Subject: lockable front cover for our 2U storage unit

Hello,

We build 2U storage units for 19-inch racks. Customers in shared server rooms want to stop people pulling drives, so we need a removable, vented security bezel with a key lock. We expect to sell 50,000 a year, at a middle price.

It must stay inside the EIA-310 2U space (88.1 mm high, 482.6 mm wide), stand no more than 35 mm in front of our seats and weigh at most 0.5 kg. The seats are flat strips outside the middle 427 mm. Drive fronts are flush with them, and only the seats may be touched.

Our 1.2 mm steel ears stand 443 mm apart inside and reach 15 mm forward of the seats. The left one has two slots, 7 mm square, 72.6 mm apart about mid-height. The right one has one slot, 46 mm high and 4.5 mm deep, centred 7 mm below mid-height. All slots start 11 mm in front of the seats.

The unit draws air for 500 W at a 15 K rise. The middle third of the face must be at least half open; towards the ends our house style lets the holes thin out. The outermost drives' lights, 195 to 205 mm either side of the middle and within 25 mm of mid-height, must stay visible. We want our family colour in the middle, a small badge, and no fixings showing.

Unlocked, it should click shut without a key and come off with one finger, at 20 N or less, while the unit runs. The key must come out locked or unlocked, and the two keys need a place on the bezel for shipping. Locked, it must hold against a 150 N pull at either end, or 100 N on the release. A 100 N push on the face must leave no dent.

The maker is a press shop that also moulds plastics. Their tool for piercing formed parts takes 200 punches, and they can tip a forming die by 16 degrees at most.

Regards

## Design

**What the unit and its users ask**

Depths below are measured back from the front face. I put the seats at 28 mm, so the ears' slots start at 17 mm.

- Air: 500 W / (1.2 kg/m³ × 1005 J/kg K × 15 K) = 28 l/s.
- Pull: 150 N at the left end is 75 N for each of its two slots; at a corner, one slot may take it all.
- Push: 100 N in the middle of a span of about 430 mm, without reaching the drives.
- Attack on the release: 100 N, possibly at one end of it.

**Choosing how it holds, locks and spans**

| Question | Chosen | Alternative, and why it loses |
|---|---|---|
| Face | 1.2 mm steel, folded | 3 mm PC-ABS in the same shape has 1/35 of the stiffness (E × thickness). Flanges 28 mm deep instead of 16 win back about five times, which still leaves 10 mm or more of bending, and they already reach the drives. |
| Thickness | 1.2 mm | 2 mm steel adds about 0.17 kg and takes the bezel over 0.5 kg. It is also thicker than the 1.25 mm webs between vents. |
| Left end | One slider with two bolts | Two separate catches need two fingers, and the lock would have to block both. |
| Lock's task | Blocks the slider | A lock that drives the bolts needs its key at every closing. |
| Blocking | Slider meets the cam's tip, end on | Held by the cam's flank, the 183 N worked out below acts at 15.5 mm and puts 2.8 N m on the lock's small pins. |

The right end has a fixed tab, which hooks into its slot and acts as a loose hinge. The left end then swings in and clicks. Upside down, the 45 mm tab would meet the left ear's two 7 mm slots, so the bezel cannot go on that way.

**A face that breathes and still spans the drives**

Vents are 6.1 × 3.1 mm at a pitch of 7.4 × 4.35 mm, in staggered rows. One vent opens 17.9 mm² of a 32.2 mm² cell, or 56%. The webs are 1.25 mm or more, just over the sheet's thickness, so they can be punched.

The long edges are folded back to stiffen the span: 11 mm deep at the top, leaning out 35 degrees, and 16 mm deep at the bottom, leaning in 16 degrees. That lean is the die's limit. Both carry vents. With the face's top and bottom rows these make 199 holes pierced after folding, against 200 punches. The bottom flange is therefore vented over its middle 184 mm only.

A window at each end, 27.3 × 73 mm, shows the drive lights. The left one also takes the finger.

**One slider, one finger**

Release bar, two arms and two bolts are one moulding, so bar and bolts move the same 6 mm. The arms run above and below the window, out of sight.

With the bezel centred, the bolts enter the ear by 3.9 mm. It can float 0.7 mm sideways, which leaves 3.2 mm. Drawn back squarely, the bolts clear the ear by at least 1.4 mm. Their backs are 45 degree ramps, which push the slider in on closing. Their front faces are square to the pull, so pulling cannot open them. Their sides taper 2 mm each, to find the slots when the bezel comes in high or low.

Two springs of 0.5 N/mm, 24 mm free and 18 mm fitted, give 2 × 3 = 6 N at rest and 2 × 6 = 12 N at full stroke.

**Keeping force off the lock's pins**

Locked, the cam's tip stands about 0.3 mm from a flat nose on the slider. The tip is an arc about the spindle, so contact force passes through the spindle's axis.

With 100 N at one end of the bar, 30 mm off centre, the far bolt's arm bears on the housing 36.3 mm off centre with 100 × 30 / 36.3 = 83 N. The cam carries 183 N, or 13 MPa over its 7 × 2 mm arm.

The latch housing is located by the lock's barrel, with 0.1 mm a side. Its stud holes float 0.4 mm a side; located by them, it could use up the 0.3 mm gap.

**Carrying the pull into the face**

Each end has a plastic tray on weld studs, so no fixing shows. The studs pass through the tray's floor and end flush with its back. Screw collars seat on the studs, steel on steel, so the plastic carries no preload.

- Bolt: 75 N × 4.2 mm / 35 mm³ = 9 MPa, or 18 MPa with all 150 N on one.
- Collars: 75 N / 18 mm² = 4 MPa on the plastic, if the two end screws take everything, or 8 MPa if one does.
- Tab, 45 × 3.3 mm: 150 N × 2.6 mm / 82 mm³ = 5 MPa.

**Pieces for a press shop that moulds**

| Piece | Material | Process, and what it asks |
|---|---|---|
| Shell | Steel of S355 strength (cold-rolled HC380LA), 1.2 mm | Inner face vents and windows punched flat; folded, restruck, edge rows and flanges pierced, trimmed, painted. Rounded bends, no undercut along the tipped pull |
| Latch housing, end carrier | PC-ABS V0 | Moulded; open to the back, 0.5 degree draft, channels and clips formed by shut-offs |
| Slider | PBT-GF30 | Moulded; bar and nose cored from behind, round corners where bar meets arms |
| Springs (2) | Stainless 304 | Coiled from 0.5 mm wire |
| Cam | DC01 steel, 2 mm | Stamped, tumbled, zinc-plated |
| Trim frame | ABS | Moulded; pegs staked through vents |
| Badge | PC | Moulded; flat back for adhesive |

Bought: a miniature tubular cam lock with nut, two keys and ring; an M5 locking nut; nine M3 weld studs; and nine M3 × 4 collar screws. The lock turns 90 degrees and gives up its key at both ends.

**Putting it together**

1. Weld the studs to the shell, then paint it.
2. Stake the trim frame; fit the lock from the front and tighten its nut with thread locker.
3. Drop the slider into the housing at full stroke, let its bolts go behind the housing's bridges, and add the springs. They keep it captive.
4. Put the housing over the barrel and studs, and the carrier over its studs; drive nine screws.
5. Fit the cam and its nut, clip in the keys, stick on the badge.

**Check against the brief**

| Target | Verdict |
|---|---|
| 2U space | Met: 87 mm high, 451 mm over bolts and tab |
| 35 mm in front of the seats | Met: 30 mm, to the lock's head |
| 0.5 kg | Met: about 0.35 kg |
| Only the seats touched | Met at rest: the key ring, deepest part over the middle, stays 6.4 mm clear; the trays' rims come within 2 mm beside the pads |
| Middle third half open | Not shown once painted: bare, 53% over the face's whole 68 mm height, 50.5% with the trim frame on. A coat of 0.02 mm on the vents' edges uses up that margin, so they must be pierced larger to suit the paint, and the webs checked again |
| Air for 500 W | To be tested; 28 l/s through 678 vents averages 2.3 m/s, before what the trays cover |
| Lights visible | Met: the left window is clear from 189.6 to 209.3 mm |
| Release at 20 N or less | 12 N from the springs; friction to be tested |
| Clicks shut; key out in both positions | Met |
| Family colour, badge, place for keys, no fixings showing | Met |
| 150 N pull | Bolts, collars and tab hold by the sums above; stud welds and trays to be tested, the trays estimated at up to 33 MPa, and still to be worked out for a pull at a corner |
| 100 N on the release | To be tested: the near bolt may go back 2.1 mm, leaving 1.1 mm at worst |
| 100 N push, no dent | To be tested: estimated 200 MPa in the bottom flange against 355 MPa yield, and 2 mm of bending. Webs under the load may yield at their edges; their stress must be worked out before release, and the middle stiffened from behind if it passes yield |
| 50,000 a year, middle price | Processes suit the volume; not costed |

Trade-offs I accept, and two points that stay open:

- The slider's melt fronts meet at the corners between bar and arms, which are loaded when the bar is forced. They have a 1.2 mm radius for that reason.
- Open: the painted shell has no earth bond. Please tell us whether your unit's safety and static-discharge requirements allow that; if not, it needs a bonding contact to an ear.
- Open: a finger through a window can touch an outermost drive. Whether a drive could be drawn out through the 27.3 × 73 mm opening depends on its size, and is still to be checked with you before release; if it could, the window needs a bar across it, clear of the lights.
- The keys' clips are out of reach once the bezel is on, so the keys must come out before fitting.

design.py (build123d, millimetres) builds the pieces and their assembly, and ends with product, the parts list, where each made piece names the folder of its shop programs. Its other words: bodies: what moves as one, the first standing still; joins: how the copies of a body hold; joints: a tree, each at 0 in the pose drawn; after: joints that move first; holds_by: the pair that keeps a setting, or hand, or load; stops: copies that meet at the end of a range; springs: their two ends; order: each copy with the way it comes from, and how far; show: about six seconds of the product at work; stands: false if it is held, hung or bolted down; mounted: what a wall, door or bench holds; set: formed after fitting; part_of: the larger machine; in_place: wound, tied or threaded where it sits; yearly: how many are made in a year; spec: the ratings, loads, sizes and flows of such a product; tools: tool points with their payload.

FILE: design.py
"""2U storage security bezel. Pieces are drawn as seen from the aisle: X along, Y up, the shell's face on Z = 0."""
from math import cos, radians, sin, tan

from build123d import *


# Shell
LENGTH, HEIGHT, BEND_R, FLARE_R = 442, 87, 2.2, 6
SHEET = 1.2
DEPTH, TOP_DEPTH, BOTTOM_DEPTH = 7, 11, 16  # walls round the ends, and the two long flanges
SLOPE = 35  # the top flange leans out by this
TUCK = 16  # the bottom flange leans in only as far as the die can be tipped
FACE_HIGH, FACE_LOW = 35, 33  # edges of the pierced face, from the bezel's middle
END_HIGH = HEIGHT / 2 - DEPTH * tan(radians(TUCK))
FLARE, FLARE_HIGH_X, FLARE_LOW_X = 26, 190, 192  # the ends widen at this angle, up to these places
RISE = tan(radians(FLARE))
TOP_RIM = [(172.5, -TOP_DEPTH), (174.6, -12.2), (182.8, -DEPTH)]  # (x, z) where the trimmed edge steps
BOTTOM_RIM = [(163, -BOTTOM_DEPTH), (171, -DEPTH)]
WINDOW_IN, WINDOW_KNEE, WINDOW_OUT, WINDOW_HALF, WINDOW_R = 182, 194.5, 209.3, 36.5, 2.5
VENT_L, VENT_W, VENT_R, PITCH_X, PITCH_Y, FIELD_Y = 6.1, 3.1, 1.1, 7.4, 4.35, 1.1
TOP_FIELD_AT, BOTTOM_FIELD_AT = 6.4, 10.5  # middle of the two rows on each flange, from the face
FACE_VENTS = [
    "o...o.oooooooooooooooooooooooooooooooooo.o...o",
    ".o.ooo.ooooooooooooooooooooooooooooo.o.oo.oo.",
    "..o.ooooooooooooooooooooooooooooooooooooo.o...",
    ".o..ooooo.oooooooooooooooooooooooo.ooooo..oo.",
    "o..oooooooooooooooooooooooooooooooooooooooo..o",
    "....oo..oooooooooooooooooooooooooooooo.oo....",
    ".........oooooooooooooooooooooooooooooooo.o.o.",
    "o...o.....oooooooooooooooooooooooooo.oo.o.ooo",
    "o.........oooooooooooooooooooooooooooooooo....",
    "....o...o.ooooooooooooooooooooooooooo.oo.ooo.",
    "..oooo..ooooooooooooooooooooooooooooooooooo.oo",
    "..o.ooo.oooooooooooooooooooooooooooo.ooo.o...",
    ".oo..oooooooooooooooooooooooooooooooooooo.oo..",
    "o..ooo.ooo.ooooooooooooooooooooooo.ooo.ooo..o",
    "..oo.ooooo..oooooooooooooooooooooo..oooo..oo..",
]
TOP_VENTS = [
    "ooo.ooo.o.oooooooooooooooooooooooooo.o.ooo.ooo",
    ".o.o..ooooooooooooooooooooooooooooooooo..o.o.",
]
BOTTOM_VENTS = ["o" * 24, "o" * 25]  # the piercing die has no punches left for the rows' ends

# Trim frame and badge
TRIM_L, TRIM_W, TRIM_BAR, TRIM_T = 58.4, 15.5, 3.9, 2
PEG_D, PEG_HEAD, PEG_HEAD_H = 2.9, 4.8, 0.8  # the pegs fill the vents' width and set the frame square
BADGE_X, BADGE, BADGE_T, BADGE_RIM, BADGE_SINK = -119, 18, 1.4, 0.6, 0.3

# Lock: miniature tubular cam lock, panel hole 12.2 with flats 10.9 apart
LOCK_X, LOCK_HEAD, LOCK_HEAD_H, LOCK_FIT = -146.7, 16, 2, 0.2
LOCK_D, LOCK_FLATS, LOCK_L, LOCK_TURN = 12, 10.7, 12, 90
KEYWAY_D, POST_D, LUG_W, PLUG_D = 7.6, 5.2, 1.4, 9
SPINDLE_D, SPINDLE_FLATS, SPINDLE_L = 5, 4, 9
CAM_R, CAM_HUB, CAM_W, CAM_T, CAM_CORNER, CAM_FIT = 15.5, 11.6, 7, 2, 1, 0.1
CAM_Z = -LOCK_L - 0.2
KEY_D, KEY_TUBE, KEY_L, BOW_W, BOW_T, KEY_EYE = 7.3, 10, 33, 12, 2, 29
RING_D, RING_WIRE, RING_T = 14, 1.3, 2

# Standoffs pass through the trays' floors, and the screws' collars seat on their ends, steel on steel
STANDOFF_L, STANDOFF_D, STANDOFF_FLANGE, STANDOFF_TAP = 9.7, 5, 6.5, 5.5  # ISO 13918 IT, 10 long before welding
SCREW_D, SCREW_L, COLLAR_D, COLLAR_T, HEAD_H = 3, 4, 7.5, 0.7, 2.35  # DIN 967
STANDOFF_HOLE, SCREW_ROOM, LEG_L = 5.8, 8.4, 7.2  # a leg on each side of a standoff stands on the shell

# Latch housing and end carrier: trays behind the two ends, open to the back
WALL, RIB, FLOOR_T, DRAFT, PLAY, ROOT_R = 1.8, 1.5, 2.8, 0.5, 0.3, 0.5
FLOOR_BACK = -SHEET - STANDOFF_L
FLOOR = FLOOR_BACK + FLOOR_T
TRAY_END, TRAY_HALF, TRAY_FLARE_X, TRAY_IN, TRAY_WINDOW, LUG_REACH, RIM_GAP = 220.8, 41.4, 189.2, 171, 210.9, 0.8, 53
TAIL_LOW = -26.5  # passes the bottom flange
SEAT, LEAD_IN, PAD_X, PAD_Y, PAD_W = -28, 2, 214.5, 29.2, 3.4  # four pads land on the chassis; their bevels find the ears
RIM_BACK = SEAT + LEAD_IN
END_SCREW_X, END_SCREW_Y, INNER_SCREW_Y = 214.5, 25, 21
HOUSING_SCREWS = [(-END_SCREW_X, END_SCREW_Y), (-END_SCREW_X, -END_SCREW_Y), (-TRAY_IN, INNER_SCREW_Y), (-TRAY_IN, -INNER_SCREW_Y), (BADGE_X, 0)]
HOUSING_TAIL = [(-TRAY_IN - 1.5, TAIL_LOW), (-133.5, TAIL_LOW), (-120, -11), (-99, -11),
                (-99, 11), (-120, 11), (-137.5, 31), (-TRAY_IN - 1.5, 31)]
AIR_OPENING = [(-157, 20), (-140, 20), (-140, 12), (-128, 12), (-138, 24), (-157, 24)]
HOUSING_LUGS = [(END_SCREW_Y, 5), (0, 12), (-END_SCREW_Y, 5)]  # middle and width of the tabs along the window's edge
CATCH = -17.2  # front face of bolts and tab
TAB_Y, TAB_W, TAB_T, TAB_TIP = -7, 45, 3.3, 225.5  # fits the right ear's slot
CARRIER_SCREWS = [(END_SCREW_X, TAB_Y + 18), (END_SCREW_X, TAB_Y - 18), (TRAY_IN, INNER_SCREW_Y), (TRAY_IN, -INNER_SCREW_Y)]
CARRIER_LUGS = [(TAB_Y, TAB_W + 3)]
KEY_X, KEY_Y, KEY_PITCH, KEY_Z = 162, -2, 13, FLOOR_BACK - KEY_D / 2  # the keys clip in from the back
CARRIER_TAIL = [(TRAY_IN + 1.5, 31), (167, 31), (167, 11), (149, 11),
                (149, -15), (167, -15), (167, TAIL_LOW), (TRAY_IN + 1.5, TAIL_LOW)]
CLIP_X, CLIP_L, CLIP_ARM, CLIP_H, BARB = KEY_X - 5.7, 6, 1.2, 7, 0.3
BARB_Z = (BARB * (KEY_D - BARB)) ** 0.5
CLIPS = [(CLIP_X, KEY_Y + side * KEY_PITCH / 2) for side in (1, -1)]
REST_X, REST_W, TONGUE_W = KEY_X - KEY_EYE + 3, 22, 5  # a rest in front of the keys' bows, on a tongue of the floor

# Slider
STROKE = 6
BAR_X, BAR_BACK, BAR_HALF, HORN = -188.5, -181.5, 30, 1.1  # a horn at each end keeps the finger on the bar
NOSE_W, NOSE_GAP = 7, 0.2  # the draft adds 0.1 to the gap at the cam
NOSE_X = LOCK_X - CAM_R - NOSE_GAP
WAIST = INNER_SCREW_Y - SCREW_ROOM / 2 - RIB - PLAY  # runs between the housing's inner legs
ARM_W = 2
ARM_Y = TRAY_HALF - WALL - PLAY - ARM_W
CROTCH, CROTCH_R = 2, 1.2  # round corner between bar and arm, where the melt's fronts meet
BOLT_W, BOLT_REACH, BOLT_LAND, RAMP = 6, 4.5, 0.5, 5.5  # fit the left ear's slots; the ramp runs on into the housing
BOLT_TAPER, BOLT_TAPER_L = 2, 3.5  # each side, so that a bolt finds its slot when the bezel comes in low or high
BOLT_Y, BOLT_TIP, BOLT_BACK = ARM_Y + ARM_W - BOLT_W / 2, -LENGTH / 2 - BOLT_REACH, CATCH - BOLT_LAND - RAMP
BRIDGE = 1.2  # in front of each bolt; it ties the pad's two sides together, and stops the slider at rest
BRIDGE_GAP = 1  # the bolts' tips leave the bridges at full stroke, and clear them on the way back wherever the slider rides
BRIDGE_BACK = CATCH + BRIDGE_GAP
HEEL_X = BRIDGE - TRAY_END + (FLOOR - BRIDGE_BACK) * tan(radians(DRAFT))
HEEL = [(HEEL_X + 2, 0), (HEEL_X + PLAY, CATCH)]  # (x, z) of the arms' ends, which lean clear of the shell's bend
BUFFER_W = 5
SLIDER_FRONT, SLIDER_PARTING = -SHEET - PLAY, (FLOOR - SHEET) / 2
SPRING_Y, SPRING_D, SPRING_WIRE, SPRING_FITTED, SPRING_FREE = 14, 5, 0.5, 18, 24
CUP_L, POCKET_L, POCKET_H, POCKET_W = 2.5, 9, 6, SPRING_D + 2 * PLAY  # each spring lies in a cup of the slider and a pocket of the housing
SPRING_X = NOSE_X - CUP_L
SPRING_END = SPRING_X + SPRING_FITTED

FROM_BASE = (Align.CENTER, Align.CENTER, Align.MIN)
FROM_TOP = (Align.CENTER, Align.CENTER, Align.MAX)


def both_sides(upper):
    """An outline from its upper half, anticlockwise."""
    upper = upper if upper[0][0] > upper[-1][0] else upper[::-1]
    return upper + [(x, -y) for x, y in reversed(upper)]


def both_ends(points):
    return points + [(-x, y) for x, y in reversed(points)]


def field(rows, middle):
    """Centres of staggered rows of vents."""
    return [((i - (len(row) - 1) / 2) * PITCH_X, middle + ((len(rows) - 1) / 2 - j) * PITCH_Y)
            for j, row in enumerate(rows) for i, mark in enumerate(row) if mark == "o"]


def window(end, outer=WINDOW_OUT):
    """Corners of the left (end = -1) or right (end = 1) window."""
    neck = WINDOW_HALF - (WINDOW_KNEE - WINDOW_IN) * RISE
    return both_sides([(end * outer, WINDOW_HALF), (end * WINDOW_KNEE, WINDOW_HALF), (end * WINDOW_IN, neck)])


FACE_FIELD = field(FACE_VENTS, FIELD_Y)
TOP_FIELD = field(TOP_VENTS, TOP_FIELD_AT)
BOTTOM_FIELD = field(BOTTOM_VENTS, BOTTOM_FIELD_AT)


def rounded(corners, radius):
    with BuildSketch() as shape:
        Polygon(*corners)
        fillet(shape.vertices(), radius)
    return shape.sketch


def double_d(diameter, flats):
    with BuildSketch() as shape:
        Circle(diameter / 2)
        Rectangle(diameter + 1, flats, mode=Mode.INTERSECT)
    return shape.sketch


def wall_plane(y, lean):
    """A wall that leaves the face at height y and leans up by lean; its own Y runs away from the face."""
    return Plane((0, y, 0), x_dir=(1, 0, 0), z_dir=(0, cos(radians(lean)), sin(radians(lean))))


TOP_PLANE, BOTTOM_PLANE = wall_plane(FACE_HIGH, SLOPE), wall_plane(-FACE_LOW, TUCK)


def shell_form():
    """The solid whose outside is also the shell's outside."""
    outline = both_ends([(FLARE_LOW_X - (HEIGHT / 2 - FACE_LOW) / RISE, -FACE_LOW), (FLARE_LOW_X, -HEIGHT / 2),
                         (LENGTH / 2, -HEIGHT / 2), (LENGTH / 2, END_HIGH + 1), (FLARE_HIGH_X + 1 / RISE, END_HIGH + 1),
                         (FLARE_HIGH_X - (END_HIGH - FACE_HIGH) / RISE, FACE_HIGH)])
    with BuildPart() as form:
        with BuildSketch():
            Polygon(*outline)
        extrude(amount=-1.5 * BOTTOM_DEPTH)
        draft([f for f in form.faces() if f.normal_at().Y > 0.5], Plane.XY, SLOPE)
        draft([f for f in form.faces() if f.normal_at().Y < -0.5 and abs(f.center().X) < 1], Plane.XY, -TUCK)
        split(bisect_by=wall_plane(END_HIGH, TUCK), keep=Keep.BOTTOM)
        bends = form.edges().filter_by_position(Axis.Z, -BOTTOM_DEPTH, 1)
        fillet([e for e in bends if -FACE_LOW < e.center().Y < 0 and abs(e.center().X) < WINDOW_IN], FLARE_R)
        fillet(form.edges().filter_by_position(Axis.Z, 1 - 1.5 * BOTTOM_DEPTH, 1), BEND_R)
    return form.part


def shell_skin():
    """The shell drawn and trimmed, without its holes."""
    with BuildPart() as skin:
        add(shell_form())
        offset(amount=-SHEET, openings=skin.faces().sort_by(Axis.Z)[0])
        for rim, reach in ((TOP_RIM, -HEIGHT), (BOTTOM_RIM, HEIGHT)):
            with BuildSketch(Plane.XZ):
                Polygon(*both_ends([*rim, (LENGTH, -DEPTH), (LENGTH, -2 * BOTTOM_DEPTH)]))
            extrude(amount=reach, mode=Mode.SUBTRACT)
    return skin.part


def make_shell():
    with BuildPart() as shell:
        add(shell_skin())
        with BuildSketch():
            for end in (-1, 1):
                add(rounded(window(end), WINDOW_R))
            with Locations((LOCK_X, 0)):
                add(double_d(LOCK_D + LOCK_FIT, LOCK_FLATS + LOCK_FIT))
        extrude(amount=-SHEET, mode=Mode.SUBTRACT)
        for plane, centres in ((TOP_PLANE, TOP_FIELD), (BOTTOM_PLANE, BOTTOM_FIELD), (Plane.XY, FACE_FIELD)):
            with BuildSketch(plane.offset(-1.5 * SHEET)):
                with Locations(*centres):
                    RectangleRounded(VENT_L, VENT_W, VENT_R)
            extrude(amount=3 * SHEET, mode=Mode.SUBTRACT)
    return shell.part


def tray_outline(end):
    neck = TRAY_HALF - (TRAY_FLARE_X - TRAY_IN) * RISE
    return rounded(both_sides([(end * TRAY_END, TRAY_HALF), (end * TRAY_FLARE_X, TRAY_HALF), (end * TRAY_IN, neck)]), 1)


def beside(screws):
    """Centres of the ribs above and below each screw."""
    return [(x, y + side * (SCREW_ROOM + RIB) / 2) for x, y in screws for side in (1, -1)]


def tray(end, opening, tail, lugs, screws, pad_end):
    """What housing and carrier share: a floor on legs, and behind it a rim and two pads that stand above all else."""
    with BuildPart() as part:
        with BuildSketch(Plane.XY.offset(FLOOR_BACK)):  # pads
            Polygon((end * PAD_X, PAD_Y), (end * TRAY_END, PAD_Y), (end * TRAY_END, pad_end), (end * PAD_X, pad_end))
            add(tray_outline(end), mode=Mode.INTERSECT)
            mirror(about=Plane.XZ)
        extrude(amount=SEAT - FLOOR_BACK, taper=DRAFT)
        with BuildSketch(Plane.XY.offset(FLOOR_BACK)):  # rim, with ribs beside the end screws
            add(tray_outline(end))
            offset(amount=-WALL, mode=Mode.SUBTRACT)
            with Locations((end * TRAY_IN, 0)):
                Rectangle(3 * WALL, RIM_GAP, mode=Mode.SUBTRACT)
            with Locations(*[(end * (PAD_X + TRAY_END) / 2, y) for _, y in beside(screws[:2]) if abs(y) < PAD_Y]):
                Rectangle(TRAY_END - PAD_X, RIB)
        extrude(amount=RIM_BACK - FLOOR_BACK, taper=DRAFT)
        with BuildSketch(Plane.XZ):  # from the side: the pads' bevels, and the rim falling away over the drives
            Polygon(*[(end * x, z) for x, z in ((0, 0), (0, CATCH), (WINDOW_KNEE, CATCH), (PAD_X - 1, RIM_BACK), (PAD_X - 1, SEAT),
                                                (TRAY_END - LEAD_IN, SEAT), (TRAY_END + 1, RIM_BACK + 1), (TRAY_END + 1, 0))])
        extrude(amount=HEIGHT, both=True, mode=Mode.INTERSECT)
        with BuildSketch(Plane.XY.offset(FLOOR)):  # floor
            add(tray_outline(end))
            add(rounded(tail, WALL / 2))
            add(opening, mode=Mode.SUBTRACT)
            for y, width in lugs:
                with Locations((end * TRAY_WINDOW, y)):
                    RectangleRounded(2 * LUG_REACH, width, ROOT_R)
            with Locations(*screws):
                Circle(STANDOFF_HOLE / 2, mode=Mode.SUBTRACT)
        extrude(amount=-FLOOR_T)
        with BuildSketch(Plane.XY.offset(FLOOR)):  # legs
            with Locations(*beside(screws)):
                Rectangle(LEG_L, RIB)
        extrude(amount=-SHEET - FLOOR, taper=DRAFT)
    return part.part


def bolt_channels(x0, x1, start, end):
    """Room for the two bolts in the housing's pads, cored from one depth to the other."""
    y0, y1 = PAD_Y + PAD_W, TRAY_HALF - WALL
    with BuildPart() as channels:
        with BuildSketch(Plane.XY.offset(start)):
            Polygon((x0, y0), (x1, y0), (x1, y1), (x0, y1))
        extrude(amount=end - start, taper=DRAFT)
        fillet(channels.edges().filter_by(Axis.X).filter_by_position(Axis.Z, end - 0.1, end + 0.1), 0.8)
        mirror(about=Plane.XZ)
    return channels.part


def make_latch_housing():
    """The lock's barrel locates it. Its pads take the bolts' pull, and its floor's edge ends the slider's stroke."""
    with BuildSketch() as opening:  # for the slider's arms, bar and nose
        add(tray_outline(-1))
        offset(amount=-WALL)
        with Locations((-TRAY_WINDOW, 0)):
            Rectangle(TRAY_WINDOW + BAR_BACK + STROKE, HEIGHT, align=(Align.MIN, Align.CENTER), mode=Mode.INTERSECT)
        with Locations((NOSE_X + STROKE + PLAY, 0)):
            RectangleRounded(NOSE_X - BAR_X, NOSE_W + 2 * PLAY, ROOT_R, align=(Align.MAX, Align.CENTER))
    with BuildPart() as housing:
        add(tray(-1, opening.sketch, HOUSING_TAIL, HOUSING_LUGS, HOUSING_SCREWS, TRAY_HALF))
        add(bolt_channels(BRIDGE - TRAY_END, 1 - TRAY_WINDOW, FLOOR, BOLT_BACK - PLAY), mode=Mode.SUBTRACT)
        add(bolt_channels(-TRAY_END - 1, HEEL_X + PLAY, SEAT, BRIDGE_BACK), mode=Mode.SUBTRACT)  # behind the bridges
        with BuildSketch(Plane.XY.offset(FLOOR)):
            add(rounded(AIR_OPENING, WALL / 2))
            mirror(about=Plane.XZ)
            with Locations((LOCK_X, 0)):
                add(double_d(LOCK_D + LOCK_FIT, LOCK_FLATS + LOCK_FIT))
        extrude(amount=-FLOOR_T, mode=Mode.SUBTRACT)
        with BuildSketch(Plane.XY.offset(FLOOR)):  # a pocket for the end of each spring
            with Locations((SPRING_END - POCKET_L, SPRING_Y)):
                Rectangle(POCKET_L + WALL, POCKET_W + 2 * RIB, align=(Align.MIN, Align.CENTER))
                Rectangle(POCKET_L, POCKET_W, align=(Align.MIN, Align.CENTER), mode=Mode.SUBTRACT)
            mirror(about=Plane.XZ)
        extrude(amount=POCKET_H, taper=DRAFT)
    return housing.part


def make_end_carrier():
    with BuildPart() as carrier:
        add(tray(1, rounded(window(1, TRAY_WINDOW), WALL), CARRIER_TAIL, CARRIER_LUGS, CARRIER_SCREWS, PAD_Y + PAD_W))
        with BuildSketch(Plane.XZ.offset(-TAB_Y)) as tab:  # fixed tab; the rim in front of it is drafted forward
            Polygon((TRAY_END - 1, FLOOR), (TRAY_END - 1, CATCH - TAB_T), (TAB_TIP, CATCH - TAB_T), (TAB_TIP, CATCH),
                    (TRAY_END + 0.1, CATCH), (TRAY_END, FLOOR))
            chamfer(tab.vertices().group_by(Axis.X)[-1], 0.6)
        extrude(amount=TAB_W / 2, both=True)
        with BuildSketch(Plane.XY.offset(FLOOR)):  # tongue
            with Locations((REST_X, KEY_Y)):
                Rectangle(CLIP_X - CLIP_L - REST_X, TONGUE_W, align=(Align.MIN, Align.CENTER))
                Rectangle(WALL, REST_W)
        extrude(amount=-FLOOR_T)
        with BuildSketch(Plane.XY.offset(FLOOR_BACK)):  # rest for the bows
            with Locations((REST_X, KEY_Y)):
                Rectangle(WALL, REST_W)
        extrude(amount=-(KEY_D - BOW_T) / 2, taper=DRAFT)
        with BuildSketch(Plane.XY.offset(FLOOR_BACK)):  # key clips
            with Locations(*CLIPS):
                Rectangle(CLIP_L, KEY_D + 2 * CLIP_ARM)
        extrude(amount=-CLIP_H, taper=DRAFT)
        with BuildSketch(Plane.YZ.offset(CLIP_X)):  # their jaws, behind a window in the floor
            with Locations(*[(y, KEY_Z) for _, y in CLIPS]):
                Circle(KEY_D / 2)
                Polygon(*both_ends([(KEY_D / 2 + BARB, KEY_D / 2 - CLIP_H), (KEY_D / 2 - BARB, -BARB_Z),
                                    (KEY_D / 2, 0), (KEY_D / 2 + 0.1, KEY_D)]))
        extrude(amount=CLIP_L / 2, both=True, mode=Mode.SUBTRACT)
    return carrier.part


def drafted(corners, start, end, crotch=None):
    """An outline with round corners, rounder at x = crotch, which narrows by the draft from one depth to the other."""
    with BuildPart() as prism:
        with BuildSketch(Plane.XY.offset(start)) as section:
            Polygon(*corners)
            for x, y in corners:
                fillet(section.vertices().sort_by_distance((x, y))[0], CROTCH_R if x == crotch else ROOT_R)
        extrude(amount=end - start)
        draft(prism.faces() - prism.faces().filter_by(Plane.XY), Plane.XY.offset(start), DRAFT if end > start else -DRAFT)
    return prism.part

def make_slider():
    """Release bar, two arms round the window with a bolt on each, the nose that the cam blocks,
    and a plate that runs between shell and housing, with a cup for each spring."""
    knee, mitre = -WINDOW_KNEE - (ARM_Y - WINDOW_HALF) / RISE, ARM_W * tan(radians(FLARE / 2))
    inner, outer, crotch = BOLT_Y - BOLT_W / 2, ARM_Y + ARM_W, knee + (ARM_Y - BAR_HALF - CROTCH) / RISE
    outline = both_sides([(BAR_X, BAR_HALF - 5.5), (BAR_X - HORN, BAR_HALF - 3), (BAR_X + 1, BAR_HALF),
                          (crotch, BAR_HALF), (crotch, BAR_HALF + CROTCH), (knee, ARM_Y), (-END_SCREW_X, ARM_Y), (-END_SCREW_X, inner),
                          (BOLT_TIP + BOLT_TAPER_L, inner), (BOLT_TIP, inner + BOLT_TAPER), (BOLT_TIP, outer - BOLT_TAPER),
                          (BOLT_TIP + BOLT_TAPER_L, outer), (knee + mitre, outer), (BAR_BACK, outer - (BAR_BACK - knee - mitre) * RISE),
                          (BAR_BACK, NOSE_W / 2), (NOSE_X, NOSE_W / 2)])
    cup_in, cup_out = SPRING_Y - POCKET_W / 2, SPRING_Y + POCKET_W / 2
    plate = both_sides([(BAR_BACK - WALL, WAIST), (SPRING_X - WALL, WAIST), (SPRING_X - WALL, cup_out + RIB), (NOSE_X, cup_out + RIB),
                        (NOSE_X, cup_out), (SPRING_X, cup_out), (SPRING_X, cup_in), (NOSE_X, cup_in)])
    in_bar, in_nose = (BAR_X + WALL, BAR_BACK - WALL), (WALL - NOSE_W / 2, NOSE_W / 2 - WALL)
    cores = [(in_bar, (NOSE_W / 2, WAIST - WALL)), (in_bar, (WAIST, BAR_HALF - WALL)),
             ((BAR_BACK + PLAY, SPRING_X - WALL), (NOSE_W / 2 + PLAY, WAIST - WALL))]
    cores += [(x, (-y1, -y0)) for x, (y0, y1) in cores] + [(in_bar, in_nose), ((BAR_BACK, SPRING_X), in_nose)]
    with BuildPart() as slider:
        for corners, back in ((outline, BOLT_BACK), (plate, FLOOR + PLAY)):
            add(drafted(corners, SLIDER_PARTING, SLIDER_FRONT, crotch))
            add(drafted(corners, SLIDER_PARTING, back, crotch))
        with BuildSketch(Plane.XZ):  # bolts: square catch in front, ramp behind; only they are deeper than the bar
            Polygon((0, 0), *HEEL, (BOLT_TIP, CATCH), (BOLT_TIP, CATCH - BOLT_LAND),
                    (BOLT_TIP + RAMP, BOLT_BACK), (-END_SCREW_X, BOLT_BACK), (CATCH - BOLT_BACK - END_SCREW_X, CATCH), (0, CATCH))
        extrude(amount=HEIGHT, both=True, mode=Mode.INTERSECT)
        buffer = drafted(both_sides([(HEEL_X + 2, BUFFER_W / 2), (HEEL_X, BUFFER_W / 2)]), CATCH, FLOOR)
        with Locations((0, BOLT_Y), (0, -BOLT_Y)):
            add(buffer)
        for (x0, x1), (y0, y1) in cores:  # cored from behind
            add(drafted([(x0, y0), (x1, y0), (x1, y1), (x0, y1)], CATCH, SLIDER_FRONT - WALL), mode=Mode.SUBTRACT)
    return slider.part


def make_spring():
    """The room that the coils take up, as fitted."""
    with BuildPart() as spring:
        Cylinder(SPRING_D / 2, SPRING_FITTED, align=FROM_BASE)
        Cylinder(SPRING_D / 2 - SPRING_WIRE, SPRING_FITTED, align=FROM_BASE, mode=Mode.SUBTRACT)
    return spring.part


def make_cam():
    """Its tip is an arc about the spindle, so force on the bar cannot turn the lock."""
    with BuildPart() as cam:
        with BuildSketch() as plate:
            Rectangle(CAM_R + 1, CAM_W, align=(Align.MAX, Align.CENTER))
            Circle(CAM_R, mode=Mode.INTERSECT)
            Circle(CAM_HUB / 2)
            fillet([v for v in plate.vertices() if v.X < -1], CAM_CORNER)
            add(double_d(SPINDLE_D + CAM_FIT, SPINDLE_FLATS + CAM_FIT), mode=Mode.SUBTRACT)
        extrude(amount=-CAM_T)
    return cam.part


def make_trim_frame(staked=True):
    """Unstaked, each peg is longer by the volume of its head."""
    with BuildPart() as frame:
        with BuildSketch():
            Rectangle(TRIM_L, TRIM_W)
            Rectangle(TRIM_L - 2 * TRIM_BAR, TRIM_W - 2 * TRIM_BAR, mode=Mode.SUBTRACT)
        extrude(amount=TRIM_T)
        chamfer(frame.edges().group_by(Axis.Z)[-1], 0.3)
        pegs = GridLocations(TRIM_L - TRIM_BAR, 2 * PITCH_Y, 2, 2).locations
        with BuildSketch():
            with Locations(pegs):
                Circle(PEG_D / 2)
        extrude(amount=-SHEET - (0 if staked else PEG_HEAD_H * (PEG_HEAD / PEG_D) ** 2), taper=DRAFT)
        if staked:
            with Locations(pegs), Locations((0, 0, -SHEET)):
                Cylinder(PEG_HEAD / 2, PEG_HEAD_H, align=FROM_TOP)
    return frame.part


def make_badge():
    with BuildPart() as badge:
        with BuildSketch():
            RectangleRounded(BADGE, BADGE, 0.6)
        extrude(amount=BADGE_T)
        with BuildSketch(Plane.XY.offset(BADGE_T)):  # sunk field inside a narrow rim
            RectangleRounded(BADGE - 2 * BADGE_RIM, BADGE - 2 * BADGE_RIM, 0.3)
        extrude(amount=-BADGE_SINK, mode=Mode.SUBTRACT)
    return badge.part


# Bought parts
def stop_sector(radius, start, sweep):
    with BuildPart() as sector:
        with Locations((0, 0, -LOCK_L)):
            Cylinder(radius, 1.5, arc_size=sweep, rotation=(0, 0, start), align=(None, None, Align.MIN))
    return sector.part


def make_lock_barrel():
    with BuildPart() as barrel:
        Cylinder(LOCK_HEAD / 2, LOCK_HEAD_H, align=FROM_BASE)
        fillet(barrel.edges().sort_by(Axis.Z)[-1], 1.2)
        with BuildSketch():
            add(double_d(LOCK_D, LOCK_FLATS))
        extrude(amount=-LOCK_L)
        Cylinder(KEYWAY_D / 2, 3 * LOCK_L, mode=Mode.SUBTRACT)
        Cylinder(PLUG_D / 2 + 0.05, LOCK_L / 2 + 0.1, align=FROM_TOP, mode=Mode.SUBTRACT)
        with PolarLocations(KEYWAY_D / 2, 2, 90, 2 * LOCK_TURN):  # the key comes out locked or unlocked
            Box(2.4, LUG_W, LOCK_HEAD_H, align=FROM_BASE, mode=Mode.SUBTRACT)
        add(stop_sector(PLUG_D / 2 + 0.05, 0, LOCK_TURN + 30), mode=Mode.SUBTRACT)
    return barrel.part


def make_lock_plug():
    with BuildPart() as plug:
        with Locations((0, 0, LOCK_HEAD_H)):  # centre post, with the slot for the key's lug
            Cylinder(POST_D / 2, LOCK_HEAD_H + 3, align=FROM_TOP)
            chamfer(plug.edges().sort_by(Axis.Z)[-1], 0.3)
            with Locations((0, POST_D / 2)):
                Box(LUG_W, 2, LOCK_HEAD_H + 3, align=FROM_TOP, mode=Mode.SUBTRACT)
        with Locations((0, 0, -3)):
            Cylinder(PLUG_D / 2, LOCK_L / 2 - 3, align=FROM_TOP)
            Cylinder(KEYWAY_D / 2 - 0.05, -CAM_Z - 3, align=FROM_TOP)
            with PolarLocations((POST_D + KEYWAY_D) / 4, 4, 45):  # pins
                Cylinder(0.75, 2.8, align=FROM_BASE)
        add(stop_sector(PLUG_D / 2, 0, 30))
        with BuildSketch(Plane.XY.offset(CAM_Z)):
            add(double_d(SPINDLE_D, SPINDLE_FLATS))
        extrude(amount=-SPINDLE_L)
    return plug.part


def make_nut(thread, flats, thick):
    with BuildPart() as nut:
        with BuildSketch():
            RegularPolygon(flats / 2, 6, major_radius=False, rotation=30)
            Circle(thread / 2, mode=Mode.SUBTRACT)
        extrude(amount=thick)
    return nut.part


def make_cam_nut():
    """ISO 7040 M5: its nylon insert keeps it on the turning spindle."""
    with BuildPart() as nut:
        Cylinder(3.6, 6.2, align=FROM_BASE)
        Cylinder(SPINDLE_D / 2, 6.2, align=FROM_BASE, mode=Mode.SUBTRACT)
        add(make_nut(SPINDLE_D, 8, 4.7))
    return nut.part


def make_key():
    with BuildPart() as key:
        with BuildSketch(Plane.XZ):  # bow
            with Locations((0, KEY_TUBE - 1)):
                RectangleRounded(BOW_W, KEY_L - KEY_TUBE + 1, 4, align=(Align.CENTER, Align.MIN))
            with Locations((0, KEY_EYE)):
                Circle(2, mode=Mode.SUBTRACT)
        extrude(amount=BOW_T / 2, both=True)
        Cylinder(KEY_D / 2, KEY_TUBE, align=FROM_BASE)
        Cylinder(POST_D / 2 + 0.1, KEY_TUBE - 3, align=FROM_BASE, mode=Mode.SUBTRACT)
        with Locations((KEY_D / 2 - 0.6, 0)):  # lug: it turns behind the barrel's lip
            Box(2.6, LUG_W - LOCK_FIT, 2.5, align=FROM_BASE)
        for angle, cut in zip((45, 135, 225, 315), (1, 2, 0.5, 1.5)):  # code
            with PolarLocations(KEY_D / 2 + 0.2, 1, angle):
                Cylinder(0.8, cut, align=FROM_BASE, mode=Mode.SUBTRACT)
    return key.part


def make_key_ring():
    with BuildPart() as ring:
        with BuildSketch(Plane.XZ):  # both turns as one
            with Locations(((RING_D - RING_WIRE) / 2, 0)):
                RectangleRounded(RING_WIRE, RING_T, 0.4)
        revolve(axis=Axis.Z)
    return ring.part


def make_standoff():
    with BuildPart() as standoff:
        Cylinder(STANDOFF_FLANGE / 2, 1, align=FROM_BASE)
        Cylinder(STANDOFF_D / 2, STANDOFF_L, align=FROM_BASE)
        with Locations((0, 0, STANDOFF_L)):
            Cylinder(SCREW_D / 2, STANDOFF_TAP, align=FROM_TOP, mode=Mode.SUBTRACT)
    return standoff.part


def make_screw():
    with BuildPart() as screw:
        Cylinder(2.8, HEAD_H, align=FROM_BASE)
        fillet(screw.edges().sort_by(Axis.Z)[-1], 1.3)
        Cylinder(COLLAR_D / 2, COLLAR_T, align=FROM_BASE)
        Cylinder(SCREW_D / 2, SCREW_L, align=FROM_TOP)
        with Locations((0, 0, HEAD_H)):
            for turn in (0, 90):
                Box(3, 0.7, 1.4, rotation=(0, 0, turn), align=FROM_TOP, mode=Mode.SUBTRACT)
    return screw.part


UPRIGHT = Pos(0, 0, HEIGHT / 2) * Rot(90, 0, 0)  # as in the rack, facing -y
BACKWARD = Rot(180, 0, 0)
SCREWS = HOUSING_SCREWS + CARRIER_SCREWS

if __name__ == "__main__":
    standoff, screw, spring, key = make_standoff(), make_screw(), make_spring(), make_key()
    lock = UPRIGHT * Pos(LOCK_X, 0, 0)
    assembly = Compound(children=[
        UPRIGHT * make_shell(),  # Shell-1
        *[UPRIGHT * Pos(x, y, -SHEET) * BACKWARD * standoff for x, y in SCREWS],  # Standoff
        UPRIGHT * Pos(0, FIELD_Y, 0) * make_trim_frame(),  # Trim frame-1
        UPRIGHT * Pos(BADGE_X, 0, 0) * make_badge(),  # Badge-1
        lock * make_lock_barrel(),  # Lock barrel-1
        lock * make_lock_plug(),  # Lock plug-1
        lock * Pos(0, 0, -SHEET) * BACKWARD * make_nut(LOCK_D, 14, 2),  # Lock nut-1
        lock * Pos(0, 0, CAM_Z) * make_cam(),  # Cam-1
        lock * Pos(0, 0, CAM_Z - CAM_T) * BACKWARD * make_cam_nut(),  # Cam nut-1
        UPRIGHT * make_latch_housing(),  # Latch housing-1
        UPRIGHT * make_slider(),  # Slider-1
        *[UPRIGHT * Pos(SPRING_X, y, SLIDER_PARTING) * Rot(0, 90, 0) * spring for y in (SPRING_Y, -SPRING_Y)],  # Spring
        UPRIGHT * make_end_carrier(),  # End carrier-1
        *[UPRIGHT * Pos(KEY_X, y, KEY_Z) * Rot(0, -90, 0) * Rot(0, 0, 90) * key for _, y in CLIPS],  # Key
        UPRIGHT * Pos(KEY_X - KEY_EYE, KEY_Y, KEY_Z) * Rot(0, 90, 0) * make_key_ring(),  # Key ring-1
        *[UPRIGHT * Pos(x, y, FLOOR_BACK) * BACKWARD * screw for x, y in SCREWS],  # Screw
    ])


def place(x, y, z):
    return list((UPRIGHT * Pos(x, y, z)).position)


def copies(name, count):
    return [f"{name}-{n + 1}" for n in range(count)]


FRONT, BACK = [0, -1, 0], [0, 1, 0]
PAINT = "#dcd8d8 paint"
LOCK = "miniature tubular cam lock M12 x 12, 4 pins, 90 deg, 2 keys"
product = {
    "name": "2U storage security bezel",
    "yearly": 50000,
    "part_of": "2U storage unit",
    "stands": False,
    "mounted": ["End carrier-1", "Slider-1"],  # the ears hold the tab and the bolts
    "pieces": {
        "Shell": {"folder": "shell", "material": "structural steel S355", "finish": PAINT},
        "Latch housing": {"folder": "latch_housing", "material": "PC-ABS V0", "finish": "#3c3d40 plastic"},
        "End carrier": {"folder": "end_carrier", "material": "PC-ABS V0", "finish": "#3c3d40 plastic"},
        "Slider": {"folder": "slider", "material": "PBT-GF30", "finish": "#979ca2 plastic"},  # stiff against the cam; guides greased
        "Spring": {"folder": "spring", "material": "stainless steel 304", "finish": "stainless steel"},
        "Cam": {"folder": "cam", "material": "steel DC01", "finish": "zinc steel"},
        "Trim frame": {"folder": "trim_frame", "material": "ABS", "finish": "#4fdcbc plastic", "set": True},
        "Badge": {"folder": "badge", "material": "PC", "finish": "#bdbebd plastic"},
        "Lock barrel": {"bought": LOCK, "material": "zinc die-cast", "finish": "chrome", "grams": 7,
                        "threads": [{"male": True, "d": LOCK_D, "pitch": 0.75, "from": [0, 0, 0], "to": [0, 0, -LOCK_L]}]},
        "Lock plug": {"bought": LOCK, "material": "zinc die-cast", "finish": "chrome", "grams": 5,
                      "threads": [{"male": True, "d": SPINDLE_D, "pitch": 0.8, "from": [0, 0, CAM_Z], "to": [0, 0, CAM_Z - SPINDLE_L]}]},
        "Lock nut": {"bought": "body nut of the lock, M12 x 0.75, 14 across flats", "material": "brass", "finish": "nickel", "grams": 1.1,
                     "threads": [{"male": False, "d": LOCK_D, "pitch": 0.75, "from": [0, 0, 0], "to": [0, 0, 2]}]},
        "Key": {"bought": "tubular key 7.3, 4 cuts", "material": "steel, nickel plated", "finish": "nickel", "grams": 5.5},
        "Key ring": {"bought": "two-turn steel key ring, 14 mm", "material": "spring steel, nickel plated", "finish": "nickel", "grams": 0.7},
        "Standoff": {"bought": "tapped weld stud M3, 5 x 10, ISO 13918 IT", "material": "mild steel S235", "finish": PAINT, "grams": 1.3,
                     "threads": [{"male": False, "d": SCREW_D, "pitch": 0.5, "from": [0, 0, STANDOFF_L], "to": [0, 0, STANDOFF_L - STANDOFF_TAP]}]},
        "Cam nut": {"bought": "ISO7040 M5"},
        "Screw": {"bought": "pan head screw with collar M3 x 4, DIN 967, 4.8", "material": "steel", "finish": "zinc steel", "grams": 0.7,  # 0.6 N m
                  "threads": [{"male": True, "d": SCREW_D, "pitch": 0.5, "from": [0, 0, 0], "to": [0, 0, -SCREW_L]}]},
    },
    "bodies": {"bezel": ["Shell-1"], "slider": ["Slider-1"], "plug": ["Lock plug-1", "Cam-1", "Cam nut-1"]},
    "joins": [
        *[[stud, "Shell-1", "weld"] for stud in copies("Standoff", len(SCREWS))],  # capacitor-discharge stud welds
        ["Trim frame-1", "Shell-1", "stake"],
        ["Badge-1", "Shell-1", "glue"],
        *[[key, "End carrier-1", "snap"] for key in copies("Key", 2)],
        *[["Key ring-1", key, "linked"] for key in copies("Key", 2)],
    ],
    "joints": [
        {"name": "lock", "type": "hinge", "on": "bezel", "moves": "plug", "at": place(LOCK_X, 0, 0), "axis": FRONT,
         "range": [0, LOCK_TURN], "holds_by": ["Lock plug-1", "Lock barrel-1"]},
        {"name": "release", "type": "slide", "on": "bezel", "moves": "slider", "at": place(BAR_X, 0, SLIDER_PARTING),
         "axis": [1, 0, 0], "range": [0, STROKE], "after": {"lock": LOCK_TURN}},
    ],
    "stops": [
        *[{"joint": "lock", "at": at, "between": ["Lock plug-1", "Lock barrel-1"]} for at in (0, LOCK_TURN)],
        *[{"joint": "release", "at": at, "between": ["Slider-1", "Latch housing-1"]} for at in (0, STROKE)],
    ],
    "springs": [{"copy": f"Spring-{n}", "from": ["slider", place(SPRING_X, y, SLIDER_PARTING)], "to": ["bezel", place(SPRING_END, y, SLIDER_PARTING)]}
                for n, y in ((1, SPRING_Y), (2, -SPRING_Y))],
    "order": [
        {"put": ["Shell-1"]},
        {"put": copies("Standoff", len(SCREWS)), "from": BACK, "travel": 20},
        {"put": ["Trim frame-1"], "from": FRONT, "travel": 10},
        {"put": ["Lock barrel-1", "Lock plug-1"], "from": FRONT, "travel": 25},
        {"put": ["Lock nut-1"], "from": BACK, "travel": 25},  # with thread locker
        # The slider drops in at full stroke; the springs then hold its bolts behind the bridges, so it is captive
        {"group": "latch", "steps": [{"put": ["Latch housing-1"]}, {"put": ["Slider-1"], "path": [[STROKE, 0, 0], [0, -25, 0]]},
                                     {"put": copies("Spring", 2), "from": FRONT, "travel": 15}]},
        {"put": ["@latch"], "from": BACK, "travel": 25},
        {"put": ["End carrier-1"], "from": BACK, "travel": 25},
        {"put": copies("Screw", len(SCREWS)), "from": BACK, "travel": 25},
        {"put": ["Cam-1"], "from": BACK, "travel": 20},
        {"put": ["Cam nut-1"], "from": BACK, "travel": 20},
        {"put": copies("Key", 2), "from": BACK, "travel": 20},  # they come on their ring and are clipped in together
        {"put": ["Key ring-1"], "in_place": "wound"},
        {"put": ["Badge-1"], "from": FRONT, "travel": 10},
    ],
    "show": [
        {"move": {"lock": LOCK_TURN}, "seconds": 1.5},
        {"move": {"release": STROKE}, "seconds": 1.5},
        {"move": {"release": 0}, "seconds": 1},
        {"move": {"lock": 0}, "seconds": 1.5},
    ],
    "spec": {
        "size": [TAB_TIP - BOLT_TIP, None, HEIGHT],
        "grams": 350,
        "watts": 0,
        "mates": [],  # bolts and tab fit the ears' slots, which are the chassis maker's own
        # Unlocked by its key and released, the left end swings out first, then the tab is drawn from its slot
        "swap": {"pull": FRONT, "grip": "Shell-1", "release": "release", "tools": False},
        "air": {"in": FRONT, "watts": 500, "rise": 15},  # the storage unit's heat
        "work": [{"drive": "release", "by": "finger", "out": "release", "travel": STROKE}],
        "loads": [{"on": "Shell-1", "newtons": 150, "way": FRONT, "at": place(-WINDOW_OUT, 0, -SHEET)},
                  {"on": "Shell-1", "newtons": 100, "way": BACK, "at": place(TRIM_L, 0, 0)},
                  {"joint": "release", "newtons": 100}],
    },
}
